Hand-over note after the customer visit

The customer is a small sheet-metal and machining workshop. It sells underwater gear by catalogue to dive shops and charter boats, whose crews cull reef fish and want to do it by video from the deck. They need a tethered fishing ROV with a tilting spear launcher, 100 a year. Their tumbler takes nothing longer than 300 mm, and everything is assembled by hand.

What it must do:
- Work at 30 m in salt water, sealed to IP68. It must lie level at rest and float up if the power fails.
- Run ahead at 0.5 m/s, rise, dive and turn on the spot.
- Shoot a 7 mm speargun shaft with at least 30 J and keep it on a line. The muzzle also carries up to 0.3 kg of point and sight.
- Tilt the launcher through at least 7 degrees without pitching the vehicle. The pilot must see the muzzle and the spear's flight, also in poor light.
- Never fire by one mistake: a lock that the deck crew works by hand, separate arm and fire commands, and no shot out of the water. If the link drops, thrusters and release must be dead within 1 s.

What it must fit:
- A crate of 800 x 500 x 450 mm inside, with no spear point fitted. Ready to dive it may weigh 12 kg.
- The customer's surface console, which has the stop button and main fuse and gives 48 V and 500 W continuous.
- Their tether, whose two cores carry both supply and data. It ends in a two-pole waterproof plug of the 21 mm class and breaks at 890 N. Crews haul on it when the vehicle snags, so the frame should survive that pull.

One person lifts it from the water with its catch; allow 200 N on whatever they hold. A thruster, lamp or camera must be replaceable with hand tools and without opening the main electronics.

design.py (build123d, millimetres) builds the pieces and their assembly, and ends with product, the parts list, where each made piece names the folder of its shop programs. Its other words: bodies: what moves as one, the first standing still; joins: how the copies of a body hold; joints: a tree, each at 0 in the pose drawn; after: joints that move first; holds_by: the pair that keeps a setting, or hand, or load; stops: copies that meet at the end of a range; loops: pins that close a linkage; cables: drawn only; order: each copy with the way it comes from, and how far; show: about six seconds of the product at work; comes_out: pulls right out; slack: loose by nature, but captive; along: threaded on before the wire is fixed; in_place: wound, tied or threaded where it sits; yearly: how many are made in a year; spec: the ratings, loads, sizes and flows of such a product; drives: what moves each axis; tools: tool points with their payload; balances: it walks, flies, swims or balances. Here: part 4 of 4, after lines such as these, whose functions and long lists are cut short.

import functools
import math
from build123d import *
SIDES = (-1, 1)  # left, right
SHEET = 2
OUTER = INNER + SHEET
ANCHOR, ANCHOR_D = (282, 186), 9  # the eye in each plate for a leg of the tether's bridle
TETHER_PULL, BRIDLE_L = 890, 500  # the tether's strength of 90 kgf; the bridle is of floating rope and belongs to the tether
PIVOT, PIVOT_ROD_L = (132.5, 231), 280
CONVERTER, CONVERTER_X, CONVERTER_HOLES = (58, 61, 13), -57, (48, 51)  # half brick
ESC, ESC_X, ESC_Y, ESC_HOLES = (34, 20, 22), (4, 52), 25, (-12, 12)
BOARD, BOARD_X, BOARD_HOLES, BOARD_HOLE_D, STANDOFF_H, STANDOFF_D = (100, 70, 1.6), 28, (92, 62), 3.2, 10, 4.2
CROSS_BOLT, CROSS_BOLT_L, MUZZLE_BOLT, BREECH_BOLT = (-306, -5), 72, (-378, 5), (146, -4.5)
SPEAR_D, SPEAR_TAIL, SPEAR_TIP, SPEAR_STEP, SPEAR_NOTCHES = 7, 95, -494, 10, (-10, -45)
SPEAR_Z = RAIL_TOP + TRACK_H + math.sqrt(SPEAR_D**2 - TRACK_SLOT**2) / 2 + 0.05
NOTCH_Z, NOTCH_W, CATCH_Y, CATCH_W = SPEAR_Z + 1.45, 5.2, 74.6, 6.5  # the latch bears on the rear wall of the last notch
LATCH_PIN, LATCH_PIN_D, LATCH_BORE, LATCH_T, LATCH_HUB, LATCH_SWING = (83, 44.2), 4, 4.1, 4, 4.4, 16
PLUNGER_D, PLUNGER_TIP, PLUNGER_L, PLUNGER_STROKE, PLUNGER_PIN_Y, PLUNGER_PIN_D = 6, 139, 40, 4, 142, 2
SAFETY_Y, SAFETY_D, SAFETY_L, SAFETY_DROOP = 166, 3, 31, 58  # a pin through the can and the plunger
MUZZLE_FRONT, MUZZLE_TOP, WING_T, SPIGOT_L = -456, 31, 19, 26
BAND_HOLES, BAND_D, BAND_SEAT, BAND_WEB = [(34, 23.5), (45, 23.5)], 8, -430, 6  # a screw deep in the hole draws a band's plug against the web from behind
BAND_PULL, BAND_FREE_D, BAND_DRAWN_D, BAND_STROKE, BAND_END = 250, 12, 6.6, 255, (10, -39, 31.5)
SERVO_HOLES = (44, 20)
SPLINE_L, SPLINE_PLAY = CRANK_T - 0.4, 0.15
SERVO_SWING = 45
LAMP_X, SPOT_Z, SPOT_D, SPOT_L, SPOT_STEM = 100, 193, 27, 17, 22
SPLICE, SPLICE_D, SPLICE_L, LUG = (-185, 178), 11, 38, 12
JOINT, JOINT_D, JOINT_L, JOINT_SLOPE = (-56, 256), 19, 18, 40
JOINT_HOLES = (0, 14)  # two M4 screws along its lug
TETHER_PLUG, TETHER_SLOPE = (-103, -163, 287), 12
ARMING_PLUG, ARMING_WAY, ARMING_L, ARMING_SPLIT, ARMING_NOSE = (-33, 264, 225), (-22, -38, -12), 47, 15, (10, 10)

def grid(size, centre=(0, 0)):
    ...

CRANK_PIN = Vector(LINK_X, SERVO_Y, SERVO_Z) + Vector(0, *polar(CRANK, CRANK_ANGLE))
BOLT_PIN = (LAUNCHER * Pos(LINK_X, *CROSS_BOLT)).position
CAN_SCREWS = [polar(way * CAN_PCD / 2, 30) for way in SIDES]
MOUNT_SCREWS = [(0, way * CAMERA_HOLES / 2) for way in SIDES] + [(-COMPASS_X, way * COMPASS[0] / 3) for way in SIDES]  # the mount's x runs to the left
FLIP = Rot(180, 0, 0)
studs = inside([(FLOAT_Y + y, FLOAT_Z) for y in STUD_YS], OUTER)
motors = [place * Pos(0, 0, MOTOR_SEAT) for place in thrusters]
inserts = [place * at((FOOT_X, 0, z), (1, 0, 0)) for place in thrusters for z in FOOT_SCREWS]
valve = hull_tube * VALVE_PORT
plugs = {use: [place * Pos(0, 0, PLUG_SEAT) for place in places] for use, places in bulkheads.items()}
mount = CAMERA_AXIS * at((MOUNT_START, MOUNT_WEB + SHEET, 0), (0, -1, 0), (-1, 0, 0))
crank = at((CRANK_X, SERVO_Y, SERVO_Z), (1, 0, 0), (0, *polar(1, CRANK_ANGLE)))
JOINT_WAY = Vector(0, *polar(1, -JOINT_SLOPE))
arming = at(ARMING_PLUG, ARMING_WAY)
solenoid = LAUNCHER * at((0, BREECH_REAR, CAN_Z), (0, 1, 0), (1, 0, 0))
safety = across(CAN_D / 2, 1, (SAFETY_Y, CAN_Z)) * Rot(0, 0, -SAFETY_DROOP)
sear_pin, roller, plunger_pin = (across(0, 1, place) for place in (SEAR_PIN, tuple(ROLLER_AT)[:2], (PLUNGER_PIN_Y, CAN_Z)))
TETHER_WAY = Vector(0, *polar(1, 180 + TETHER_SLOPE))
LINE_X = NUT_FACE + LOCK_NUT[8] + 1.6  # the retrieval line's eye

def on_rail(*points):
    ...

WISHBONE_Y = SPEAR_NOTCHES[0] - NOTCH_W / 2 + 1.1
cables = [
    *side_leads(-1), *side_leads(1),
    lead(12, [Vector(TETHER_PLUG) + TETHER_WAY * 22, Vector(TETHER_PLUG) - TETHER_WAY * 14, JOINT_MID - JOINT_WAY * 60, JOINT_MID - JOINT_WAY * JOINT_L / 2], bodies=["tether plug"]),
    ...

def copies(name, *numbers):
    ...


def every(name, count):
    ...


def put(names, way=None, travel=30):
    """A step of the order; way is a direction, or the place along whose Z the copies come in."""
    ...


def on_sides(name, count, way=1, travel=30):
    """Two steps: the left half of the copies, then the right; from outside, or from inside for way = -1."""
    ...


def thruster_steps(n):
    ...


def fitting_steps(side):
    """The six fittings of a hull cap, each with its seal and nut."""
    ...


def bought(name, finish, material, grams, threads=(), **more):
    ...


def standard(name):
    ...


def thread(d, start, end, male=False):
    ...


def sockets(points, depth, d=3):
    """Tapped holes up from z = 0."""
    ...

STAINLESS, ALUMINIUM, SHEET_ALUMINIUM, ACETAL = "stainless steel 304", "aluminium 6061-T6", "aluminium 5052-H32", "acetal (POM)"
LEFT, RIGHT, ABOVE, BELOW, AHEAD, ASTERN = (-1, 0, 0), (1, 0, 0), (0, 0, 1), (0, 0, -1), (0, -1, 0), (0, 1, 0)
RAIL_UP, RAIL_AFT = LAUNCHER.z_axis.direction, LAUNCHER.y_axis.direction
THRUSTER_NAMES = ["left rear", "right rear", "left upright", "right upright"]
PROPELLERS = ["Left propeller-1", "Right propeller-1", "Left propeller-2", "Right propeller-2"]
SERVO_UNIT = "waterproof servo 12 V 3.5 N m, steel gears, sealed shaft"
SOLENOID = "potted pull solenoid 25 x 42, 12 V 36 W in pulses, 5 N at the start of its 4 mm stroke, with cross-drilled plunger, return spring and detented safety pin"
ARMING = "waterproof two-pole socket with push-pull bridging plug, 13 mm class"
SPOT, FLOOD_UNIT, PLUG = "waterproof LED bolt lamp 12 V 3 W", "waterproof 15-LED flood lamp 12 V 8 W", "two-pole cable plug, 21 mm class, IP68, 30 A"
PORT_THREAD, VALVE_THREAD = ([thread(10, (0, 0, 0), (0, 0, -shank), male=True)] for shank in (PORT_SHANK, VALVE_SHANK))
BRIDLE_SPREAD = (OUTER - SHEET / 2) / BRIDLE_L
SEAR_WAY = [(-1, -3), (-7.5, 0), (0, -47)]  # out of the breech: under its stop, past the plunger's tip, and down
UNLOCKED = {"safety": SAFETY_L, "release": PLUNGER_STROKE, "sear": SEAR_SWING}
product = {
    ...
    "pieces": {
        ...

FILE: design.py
        "Small penetrator": bought("potted M10 penetrator for 4 mm cable", "black anodised", ALUMINIUM, 8, PORT_THREAD),
        "Vent plug": bought("M10 vacuum test plug", "black anodised", ALUMINIUM, 8, PORT_THREAD),
        "Relief valve": bought("M10 pressure relief valve with cap", "#2f55c8 plastic", ACETAL, 6, VALVE_THREAD),
        "Depth sensor": bought("M10 depth, temperature and leak sensor 5 V, with a flying lead", "black anodised", ALUMINIUM, 9, PORT_THREAD),  # the leak probe is a part of its own on the same lead
        "Converter": bought("half-brick converter 48 V to 12 V, 500 W", "black plastic", ALUMINIUM, 110, sockets(grid(CONVERTER_HOLES), 6)),
        "Speed controller": bought("reversible brushless speed controller 12 V 20 A, its current limit set to 8 A for a rear thruster and 4 A for an upright one, with an MR30 socket and a 10 A fuse in its lead", "blue plastic", ALUMINIUM, 22, sockets([(x, 0) for x in ESC_HOLES], 5)),
        "Modem": bought("power-line modem 48 V 3 W with Ethernet and serial port, coupler and 15 A fuse", "grey plastic", "ABS", 40),
        "Grommet": bought("cable grommet 5 x 8 for 2 mm sheet", "black rubber", "rubber EPDM", 0.3),
        "Tray grommet": bought("cable grommet 5 x 8 for 4 mm sheet", "black rubber", "rubber EPDM", 0.4),
        "Leg grommet": bought("cable grommet 14 x 18 for 4 mm sheet", "black rubber", "rubber EPDM", 1.2),
        "Standoff": {"bought": f"STANDOFF M3x{STANDOFF_H}"},
        "Camera": bought("Ethernet board camera 12 V 2 W with an M12 lens of 120 x 85 degrees", "black plastic", "ABS", 25, sockets(MOUNT_SCREWS[:2], 5)),
        "Compass": bought("compass and gyro module 12 V 0.3 W", "red plastic", "ABS", 5, sockets([(0, z) for _, z in MOUNT_SCREWS[2:]], 5)),
        "Servo": bought(SERVO_UNIT, "black paint", ALUMINIUM, 175, sockets(grid(SERVO_HOLES), 8)),
        "Servo shaft": bought(SERVO_UNIT, "stainless steel", STAINLESS, 10, [thread(3, (0, 0, SPLINE_L), (0, 0, -7))]),
        "Servo cover screw": bought(SERVO_UNIT, "stainless steel", STAINLESS, 0.1),
        "Solenoid": bought(SOLENOID, "stainless steel", "stainless steel 430", 113, sockets([(x, -z) for x, z in CAN_SCREWS], 6)),
        "Solenoid cap": bought(SOLENOID, "black plastic", "PA6", 2),
        "Plunger": bought(SOLENOID, "stainless steel", "stainless steel 430", 8.5),
        "Safety knob": bought(SOLENOID, "yellow plastic", "PA6", 4),
        "Safety pin": bought(SOLENOID, "stainless steel", STAINLESS, 2),
        "Spear": bought("hardened 7 mm speargun shaft with raked tail notch, ramped wishbone notches and line fin", "stainless steel", "stainless steel 420", 175),
        # the rest of the rubber and the wishbone are drawn among the cables
        "Band end": bought("latex speargun band 12 x 110 with cord wishbone, 125 N at 3.3 times its length", "black rubber", "rubber NR", 2.4),
        "Band lashing": bought("constrictor knot in 1.2 mm waxed cord", "white plastic", "PA6", 0.2),
        "Arming socket": bought(ARMING, "black plastic", "PA6", 5),
        "Arming plug": bought(ARMING, "black plastic", "PA6", 5),
        "Spot lamp": bought(SPOT, "aluminium", ALUMINIUM, 25, [thread(10, (0, 0, 0), (0, 0, -SPOT_STEM), male=True)]),
        "Spot LED": bought(SPOT, "yellow plastic", "silicone", 0.1),
        "Spot lens": bought(SPOT, "clear", "PC", 1),
        "Spot insulator": bought("nylon shoulder washer M10, flange 20 x 1, collar 12 x 0.8", "black plastic", "PA6", 0.3),
        "Flood lamp": bought(FLOOD_UNIT, "black paint", ALUMINIUM, 35),
        "Flood lens": bought(FLOOD_UNIT, "light grey plastic", "PC", 3),
        "Flood eye": bought(FLOOD_UNIT, "black paint", ALUMINIUM, 1),
        "Lamp splice": bought("potted cable splice with lug", "black plastic", "PA6", 6, sockets([(0, -(SPLICE_D + LUG) / 2)], 6)),
        "Tether joint": bought("potted cable joint with strain-relief lug and two M4 inserts", "blue plastic", "PA6", 11, sockets([(x, -(JOINT_D + LUG) / 2) for x in JOINT_HOLES], 8, 4)),
        "Tether plug": bought(PLUG, "black plastic", "PA6", 25),
        "Gland nut": bought(PLUG, "#2f74d8 plastic", "PA6", 6),
        "Coupling nut": bought(PLUG, "#2f74d8 plastic", "PA6", 7),
        # the cord is bought, and its two knots are tied here
        "Tail knot": bought("knot in the 4 mm braided shock cord", "white plastic", "PA6", 0.5),
        "Line knot": bought("knot in the 4 mm braided shock cord, large", "white plastic", "PA6", 1),
        "Line crimp": bought("crimp sleeve for 2 mm line", "black plastic", ALUMINIUM, 2),
        "Flood screw": {**standard("ISO7380 M3x20"), "finish": "blackened steel"},
        # class A2-70; where no nylon ring, wave washer or second nut locks a thread, it has a locking patch to DIN 267-28, and in wet aluminium a barrier paste
        **{name: standard(size) for size, names in {
            "ISO7380 M3x5": ["Track screw"],
            "ISO7380 M3x6": ["Board screw", "Camera screw", "Nut plate screw"],
            "ISO7380 M3x8": ["Propeller screw", "Converter screw", "Controller screw", "Modem screw", "Mount screw", "Servo screw", "Crank screw", "Lug screw"],
            "ISO7380 M3x10": ["Tie rod screw", "Tray screw", "Solenoid screw"],
            "ISO4762 M3x10": ["Motor screw"],
            "ISO4762 M4x12": ["Band screw"],
            "ISO7380 M4x8": ["Foot screw"],
            "ISO7380 M4x10": ["Camera cap screw", "Cross plate screw", "Joint screw", "Crank pin"],
            "ISO7380 M4x12": ["Hull screw"],
            "ISO7380 M4x14": ["Hatch screw"],
            "ISO7380 M4x35": ["Muzzle screw", "Breech screw"],
            "ISO7380 M5x12": ["Handle screw", "Trim screw"],
            "TAPPING 2.9x9.5": ["Cover screw"],
            "TAPPING 5.5x13": ["Vent screw"],
            "ISO2338 2x10": ["Plunger pin"],
            "ISO2338 3x10": ["Roller pin"],
            "ISO2338 3x20": ["Sear pin"],
            "ISO2338 4x20": ["Latch pin"],
            "ISO10511 M3": ["Flood nut"],
            "ISO10511 M4": ["Cross bolt lock nut", "Cross plate nut", "Hatch nut", "Muzzle nut", "Breech nut", "Buffer nut"],
            "ISO7040 M5": ["Handle nut"],
            "ISO7040 M8": ["Pivot end nut", "Pivot lock nut"],
            "ISO4032 M4": ["Cross bolt nut"],
            "ISO4032 M8": ["Line nut"],
            "ISO4035 M10": ["Spot nut"],
            "ISO7089 M4": ["Cross bolt washer", "Muzzle washer", "Breech washer"],
            "ISO7089 M8": ["Pivot washer"],
            "DIN137 M10": ["Spot washer"],
            f"ROD M4x{CROSS_BOLT_L}": ["Cross bolt"],
        }.items() for name in names},
    },

    "bodies": {
        "frame": ["Left plate-1"],
        **{name: [f"Rotor-{n}", PROPELLERS[n - 1], f"Shaft clip-{n}", *copies("Bearing inner ring", 2 * n - 1, 2 * n), *copies("Propeller screw", 2 * n - 1, 2 * n)] for n, name in enumerate(THRUSTER_NAMES, 1)},
        "crank": ["Servo shaft-1", "Crank-1", "Crank washer-1", "Crank screw-1", "Link bush-1", "Crank pin-1"],
        "push rod": ["Push rod-1"],
        "launcher": [
            "Rail-1", "Track-1", *every("Track screw", 3), *every("Pivot bush", 2), "Muzzle block-1", "Muzzle screw-1", *every("Muzzle washer", 2), "Muzzle nut-1",
            *every("Band plug", 2), *every("Band screw", 2), *every("Band end", 2), *every("Band lashing", 2),
            "Breech-1", "Breech screw-1", *every("Breech washer", 2), "Breech nut-1", "Latch pin-1", "Sear pin-1", "Solenoid-1", "Solenoid cap-1", *every("Solenoid screw", 2),
            "Breech cover-1", *every("Cover screw", 3), "Cross bolt-1", *every("Cross bolt washer", 3), "Cross bolt nut-1", "Rail spacer-1", *every("Cross bolt lock nut", 2),
            "Link bush-2", "Arming socket-1", "Line knot-1", *every("Line crimp", 2),  # socket, knot and crimps hang on their leads
        ],
        "latch": ["Latch-1"],
        "sear": ["Sear-1", "Roller pin-1", "Roller inner ring-1"],
        "roller": ["Roller outer ring-1"],
        "plunger": ["Plunger-1", "Plunger pin-1"],
        "safety": ["Safety knob-1", "Safety pin-1"],
        "arming plug": ["Arming plug-1"],
        "spear": ["Spear-1", "Tail knot-1"],
        "tether plug": ["Tether plug-1", "Gland nut-1", "Coupling nut-1"],
    },
    "joins": [
        *([f"Float stud-{n}", f"Float-{(n + 2) // 3}", "weld"] for n in range(1, 7)),  # spin-welded
        *([f"{side} foam-1", f"{side} foam skin-1", "glue"] for side in ("Left", "Right")),  # the foam bonds to the coat as it rises
        *([f"Foot insert-{n}", f"Duct-{(n + 1) // 2}", "press"] for n in range(1, 9)),  # knurled, and melted in
        *([f"Bearing outer ring-{n}", f"Stator-{(n + 1) // 2}", "press"] for n in range(1, 9)),
        *([f"Bearing inner ring-{n}", f"Rotor-{(n + 1) // 2}", "press"] for n in range(1, 9)),
        *([f"Standoff-{n}", "Tray-1", "press"] for n in range(1, 7)),  # self-clinching
        *([f"Pivot bush-{n}", "Rail-1", "press"] for n in (1, 2)),  # the washers on the rod also keep their flanges in
        ["Roller inner ring-1", "Roller pin-1", "press"],
        ["Plunger pin-1", "Plunger-1", "press"],
        *([f"Motor plug-{n}", f"Speed controller-{n}", "press"] for n in range(1, 5)),  # its contacts grip
        *([f"{outer}-{n}", f"{inner}-{n}", "tie"] for outer, inner in (("Band lashing", "Band end"), ("Band end", "Band plug")) for n in (1, 2)),
        ["Grip-1", "Handle-1", "press"],  # the foam is stretched over the tube
        *([f"{part}-{n}", f"{lamp}-{n}", "glue"] for part, lamp in (("Spot LED", "Spot lamp"), ("Spot lens", "Spot lamp"), ("Flood lens", "Flood lamp")) for n in (1, 2)),  # potted by their maker
    ],
    "joints": [
        *({"name": f"{name} propeller", "type": "hinge", "on": "frame", "moves": name, "at": list(place.position), "axis": list(place.z_axis.direction)} for name, place in zip(THRUSTER_NAMES, motors)),
        {"name": "tilt servo", "type": "hinge", "on": "frame", "moves": "crank", "at": list(crank.position), "axis": RIGHT, "range": [-SERVO_SWING, SERVO_SWING]},
        {"name": "crank pin", "type": "hinge", "on": "crank", "moves": "push rod", "at": list(CRANK_PIN), "axis": RIGHT},
        {"name": "launcher tilt", "type": "hinge", "on": "frame", "moves": "launcher", "at": [0, *PIVOT], "axis": RIGHT},
        {"name": "arming", "type": "slide", "on": "launcher", "moves": "arming plug", "at": ARMING_PLUG, "axis": list(arming.z_axis.direction), "range": [0, ARMING_NOSE[1]], "comes_out": True, "holds_by": ["Arming plug-1", "Arming socket-1"]},  # the unit's own catch
        {"name": "safety", "type": "slide", "on": "launcher", "moves": "safety", "at": list(safety.position), "axis": RIGHT, "range": [0, SAFETY_L], "comes_out": True, "holds_by": ["Safety pin-1", "Solenoid-1"]},  # the unit's own detent
        {"name": "release", "type": "slide", "on": "launcher", "moves": "plunger", "at": list(solenoid.position), "axis": list(RAIL_AFT), "range": [0, PLUNGER_STROKE], "after": {"safety": SAFETY_L}},
        {"name": "sear", "type": "hinge", "on": "launcher", "moves": "sear", "at": list(sear_pin.position), "axis": LEFT},
        {"name": "roller", "type": "hinge", "on": "sear", "moves": "roller", "at": list(roller.position), "axis": RIGHT},
        {"name": "latch", "type": "hinge", "on": "launcher", "moves": "latch", "at": list(on_rail((0, *LATCH_PIN))[0]), "axis": LEFT, "range": [0, LATCH_SWING], "holds_by": ["Latch-1", "Roller outer ring-1"], "after": UNLOCKED},
        {"name": "spear", "type": "slide", "on": "launcher", "moves": "spear", "at": list(on_rail((0, CATCH_Y, SPEAR_Z))[0]), "axis": list(-RAIL_AFT), "range": [0, SPEAR_TAIL - MUZZLE_FRONT], "comes_out": True,
         "holds_by": ["Spear-1", "Latch-1"], "after": {**UNLOCKED, "latch": LATCH_SWING}},  # the bands drive it
        {"name": "tether plug on its lead", "type": "ball", "on": "frame", "moves": "tether plug", "at": TETHER_PLUG, "axis": list(TETHER_WAY), "range": [-10, 10], "slack": True},  # the lead bends
    ],
    "stops": [
        {"joint": "tilt servo", "at": -SERVO_SWING, "between": ["Crank-1", "Buffer-1"]},
        {"joint": "release", "at": 0, "between": ["Sear-1", "Breech-1"]},
        {"joint": "latch", "at": LATCH_SWING, "between": ["Latch-1", "Breech-1"]},
    ],
    "loops": [
        {"between": ["push rod", "launcher"], "at": list(BOLT_PIN), "axis": RIGHT},
        {"between": ["sear", "plunger"], "type": "slot", "at": list(plunger_pin.position), "axis": RIGHT, "along": list(RAIL_UP)},
    ],
    "drives": [
        # speeds are those without load; a rear propeller takes the rated torque at about 3,500 rpm, and then gives about 17 N; an upright one has half the current, torque and thrust
        *({"joint": f"{name} propeller", "by": [f"Stator-{n}", f"Rotor-{n}"], "rated": 0.14 if n < 3 else 0.07, "peak": 0.15 if n < 3 else 0.075, "speed": 36000} for n, name in enumerate(THRUSTER_NAMES, 1)),
        {"joint": "tilt servo", "by": ["Servo-1", "Servo shaft-1"], "rated": 1.2, "peak": 3.5, "speed": 300},
        {"joint": "release", "by": ["Solenoid-1", "Plunger-1"], "rated": 5, "peak": 15, "speed": 200},  # at the start and at the end of its stroke; an estimate
    ],
    "tools": [{"on": "Muzzle block-1", "at": list(on_rail((0, MUZZLE_FRONT, SPEAR_Z))[0]), "payload_kg": 0.3}],  # a spear point and a sight with its own cell; an estimate
    "balances": True,  # it swims: level, with 5.9 N of lift to spare, whose centre lies 27 mm above that of its mass
    "cables": cables,
    "order": [
        *({"group": f"thruster {n}", "steps": thruster_steps(n)} for n in range(1, 5)),
        *({"group": f"float {n}", "steps": [
            put(f"Float-{n}"), put(copies("Float stud", 3 * n - 2, 3 * n - 1, 3 * n), (-side, 0, 0)), put(f"Vent washer-{n}", (side, 0, 0)), put(f"Vent screw-{n}", (side, 0, 0)),
            {"put": [f"{hand} foam skin-1"], "in_place": "poured"}, {"put": [f"{hand} foam-1"], "in_place": "poured"},  # then weighed before and after a day in water at 4.5 bar
        ]} for n, side, hand in zip((1, 2), SIDES, ("Left", "Right"))),
        {"group": "tray", "steps": [
            put("Tray-1"), put(every("Standoff", 6), BELOW), put(every("Tray grommet", 6), ABOVE, 10), put(every("Leg grommet", 2), LEFT, 10),
            put("Converter-1", BELOW), put(every("Converter screw", 4), ABOVE),
            put(every("Speed controller", 4), BELOW), put(every("Controller screw", 8), ABOVE), put("Control board-1", ABOVE), put(every("Board screw", 4), ABOVE),
            put("Modem-1", ABOVE), put(every("Modem screw", 2), ABOVE, 40),
        ]},
        {"group": "right cap", "steps": [put("Hull cap-2"), *fitting_steps(1), put("Hull O-ring-3", LEFT), put("Hull O-ring-4", LEFT)]},
        {"group": "hull tube", "steps": [put("Hull tube-1"), put("Port O-ring-15", valve), put("Relief valve-1", valve), put("Port nut-13", valve * FLIP)]},
        {"group": "hull", "steps": [
            put("Hull cap-1"), *fitting_steps(-1), put("Hull O-ring-1", RIGHT), put("Hull O-ring-2", RIGHT),
            put("@tray", RIGHT), put(every("Tray screw", 3), RIGHT, 12), {"put": copies("Motor plug", 1, 3), "path": [(-6, 0, 0), (0, 0, -50)]},
            put("@hull tube", RIGHT, 230), put(copies("Motor plug", 2, 4), RIGHT, 60), put("@right cap", RIGHT),
            put("Hatch-1", LEFT), put(copies("Hull screw", 1, 2, 3, 4), LEFT),
        ]},
        {"group": "camera", "steps": [put("Camera mount-1"), put("Grommet-1", RIGHT, 10), put(["Camera-1", "Compass-1"], mount), put(every("Camera screw", 4), mount * FLIP)]},
        {"group": "blind cap", "steps": [put("Camera cap-1"), put("Port O-ring-13", ASTERN), put("Vent plug-2", ASTERN), put("Camera O-ring-1", RIGHT), put("Camera O-ring-2", RIGHT)]},
        {"group": "camera tube", "steps": [
            put("Camera cap-2"), put("Port O-ring-14", ASTERN), put("Small penetrator-1", ASTERN), put("Camera O-ring-3", LEFT), put("Camera O-ring-4", LEFT),
            put("@camera", LEFT), put(every("Mount screw", 2), LEFT, 12), put("Camera shade-1", LEFT, 150), put("Camera tube-1", LEFT, 180), put("@blind cap", LEFT),
        ]},
        {"group": "servo", "steps": [
            put(["Servo-1", "Servo shaft-1", *every("Servo cover screw", 8)]), put("Crank-1", RIGHT), put("Crank washer-1", RIGHT), put("Crank screw-1", RIGHT),
            put("Link bush-1", RIGHT),
        ]},
        {"group": "cross plate", "steps": [put("Cross plate-1"), put("@servo", ABOVE), put(every("Servo screw", 4), BELOW), put("Buffer-1", ABOVE), put("Buffer nut-1", BELOW)]},
        {"group": "sear", "steps": [put("Sear-1"), put(["Roller outer ring-1", "Roller inner ring-1"], RAIL_UP, 10), put("Roller pin-1", LEFT, 15)]},
        {"group": "breech", "steps": [
            put("Breech-1"), put(["Solenoid-1", "Solenoid cap-1", "Plunger-1", "Safety knob-1", "Safety pin-1"], RAIL_AFT), put(every("Solenoid screw", 2), -RAIL_AFT),
            {"put": ["@sear"], "path": [list(RAIL_AFT * y + RAIL_UP * z) for y, z in SEAR_WAY]}, put("Sear pin-1", LEFT), put("Plunger pin-1", LEFT, 20),
            put("Spear-1", -RAIL_AFT, 50), put("Latch-1", RAIL_UP), put("Latch pin-1", LEFT), put("Breech cover-1", RAIL_UP), put(every("Cover screw", 3), LEFT),
        ]},
        {"group": "launcher", "steps": [
            put("Rail-1"), *on_sides("Pivot bush", 2), put("Track-1", RAIL_UP), put(every("Track screw", 3), -RAIL_UP, 50),
            put("Muzzle block-1", -RAIL_AFT, 40), *on_sides("Muzzle washer", 2), put("Muzzle screw-1", LEFT, 40), put("Muzzle nut-1", RIGHT),
            put("@breech", RAIL_AFT, 660), *on_sides("Breech washer", 2), put("Breech screw-1", LEFT, 40), put("Breech nut-1", RIGHT),
            put("Cross bolt-1", LEFT, 60), put("Cross bolt washer-1", LEFT), put("Cross bolt nut-1", LEFT), put("Link bush-2", LEFT),
            put("Push rod-1", LEFT), put("Cross bolt washer-3", LEFT), put("Cross bolt lock nut-2", LEFT),
            put("Rail spacer-1", RIGHT, 50), put("Cross bolt washer-2", RIGHT), put("Cross bolt lock nut-1", RIGHT),
            put("Pivot sleeve-1", LEFT), put("Pivot rod-1", LEFT, 160), *on_sides("Pivot washer", 2, travel=130), *on_sides("Pivot lock nut", 2, travel=130),
            put("Line nut-1", RIGHT, 120), put("Line nut-2", RIGHT, 120),
        ]},
        {"group": "handle", "steps": [put("Handle-1"), {"put": ["Grip-1"], "along": "Handle-1"}]},
        {"group": "tether plug", "steps": [put(["Tether plug-1", "Gland nut-1", "Coupling nut-1"])]},
        put("Left plate-1"),
        put("@cross plate", ABOVE), put(copies("Cross plate screw", 1, 2), LEFT),
        put(every("Tie rod", 2), RIGHT), put(copies("Tie rod screw", 1, 2), LEFT),
        put("@launcher", RIGHT, 20),
        put("Right plate-1", RIGHT, 40),
        put([*copies("Cross plate screw", 3, 4), *copies("Tie rod screw", 3, 4)], RIGHT),
        *on_sides("Cross plate nut", 4, -1, 15), *on_sides("Nut plate", 2), *on_sides("Nut plate screw", 4), *on_sides("Pivot end nut", 2),
        put("@camera tube", BELOW, 110), *on_sides("Camera cap screw", 4),
        put("@hull", LEFT, 280), put("Hatch-2", RIGHT), put(copies("Hull screw", 5, 6, 7, 8), RIGHT),
        *on_sides("Hatch screw", 8), *(put(f"Hatch nut-{n}", RIGHT if n <= 4 else LEFT, 15) for n in range(1, 9)),
        put("Crank pin-1", RIGHT, 12),
        *(step for n in range(1, 5) for step in (put(f"@thruster {n}", ABOVE, 190), put(copies("Foot screw", 2 * n - 1, 2 * n), inserts[2 * n - 1]))),
        put("@handle", ABOVE, 90), *on_sides("Handle screw", 4), *on_sides("Handle nut", 4, -1, 15),
        *(put([f"Flood lamp-{n}", f"Flood lens-{n}", f"Flood eye-{n}"], AHEAD) for n in (1, 2)), put(every("Flood screw", 4), AHEAD), put(every("Flood nut", 4), ASTERN, 12),
        put(copies("Spot insulator", 1, 2), AHEAD, 10), *(put([f"Spot lamp-{n}", f"Spot LED-{n}", f"Spot lens-{n}"], AHEAD) for n in (1, 2)),
        put(copies("Spot insulator", 3, 4), ASTERN, 22), put(every("Spot washer", 2), ASTERN, 22), put(every("Spot nut", 2), ASTERN, 22),
        *on_sides("Lamp splice", 2, -1, 15), *on_sides("Lug screw", 2), put("Tether joint-1", RIGHT, 15), put(every("Joint screw", 2), LEFT),
        put("@float 1", LEFT, 40), put("@float 2", RIGHT, 40),
        *(put(f"Float {part}-{n}", place, 25) for n, place in enumerate(studs, 1) for part in ("washer", "nut")),
        *on_sides("Trim weight", 4, -1, 15), *on_sides("Trim screw", 4),
        *(put(f"{use} lead plug-{n}", place) for use, places in plugs.items() for n, place in enumerate(places, 1)),
        put("@tether plug", ABOVE), put(["Arming socket-1", "Arming plug-1"], ABOVE, 15), put(every("Band plug", 2), RAIL_AFT, 20), put(every("Band screw", 2), -RAIL_AFT, 45),
        {"put": every("Band end", 2), "in_place": "tied"}, {"put": every("Band lashing", 2), "in_place": "tied"},
        {"put": ["Tail knot-1", "Line knot-1", *every("Line crimp", 2)], "in_place": "tied"},  # the sleeves are crimped
    ],
    "show": [
        {"move": {"safety": SAFETY_L}, "seconds": 0.5},
        {"move": {"left upright propeller": -1440, "right upright propeller": 1440}, "seconds": 1.2, "steady": True},  # dives
        {"light": True, "seconds": 0.3},
        {"move": {"left rear propeller": 1440, "right rear propeller": -1440, "tilt servo": 40}, "seconds": 1.2, "steady": True},  # runs ahead
        {"move": {"left rear propeller": 2160, "right rear propeller": -720, "tilt servo": -40}, "seconds": 1.2},  # turns on the spot
        {"move": {"tilt servo": 0}, "seconds": 0.6},
        {"move": {"release": PLUNGER_STROKE}, "seconds": 0.2},
        {"move": {"latch": LATCH_SWING}, "seconds": 0.2},
        {"move": {"spear": BAND_STROKE}, "seconds": 0.6},
    ],
    "spec": {
        "grams": 9300,
        "volts": 48,
        "watts": 500,
        "ip": 68,
        "loads": [
            {"on": "Handle-1", "newtons": 200, "way": ABOVE},  # lifted out of the water with its catch
            *({"on": plate, "newtons": TETHER_PULL / 2 / math.sqrt(1 - BRIDLE_SPREAD**2), "way": (-side * BRIDLE_SPREAD, math.sqrt(1 - BRIDLE_SPREAD**2), 0), "at": [side * (OUTER - SHEET / 2), ANCHOR[0] + ANCHOR_D / 2, ANCHOR[1]]}
              for side, plate in zip(SIDES, ("Left plate-1", "Right plate-1"))),  # the bridle's legs at the tether's full strength
            {"on": "Tether joint-1", "newtons": 110, "way": list(-JOINT_WAY)},  # lifted by the tether plug, without the bridle
            {"on": "Spear-1", "newtons": BAND_PULL, "way": list(-RAIL_AFT), "at": list(on_rail((0, WISHBONE_Y, NOTCH_Z))[0])},  # the drawn bands
            {"on": "Muzzle block-1", "newtons": BAND_PULL, "way": list(RAIL_AFT), "at": list(on_rail((0, BAND_SEAT, BAND_HOLES[0][1]))[0])},  # their recoil
            {"on": "Band plug-2", "newtons": BAND_PULL / 2, "way": list(RAIL_AFT)},  # one of them
            {"on": "Pivot rod-1", "newtons": 200, "way": AHEAD, "at": [LINE_X, *PIVOT]},  # the snatch of a missed spear, or a fish, on the retrieval line
        ],
    },
}
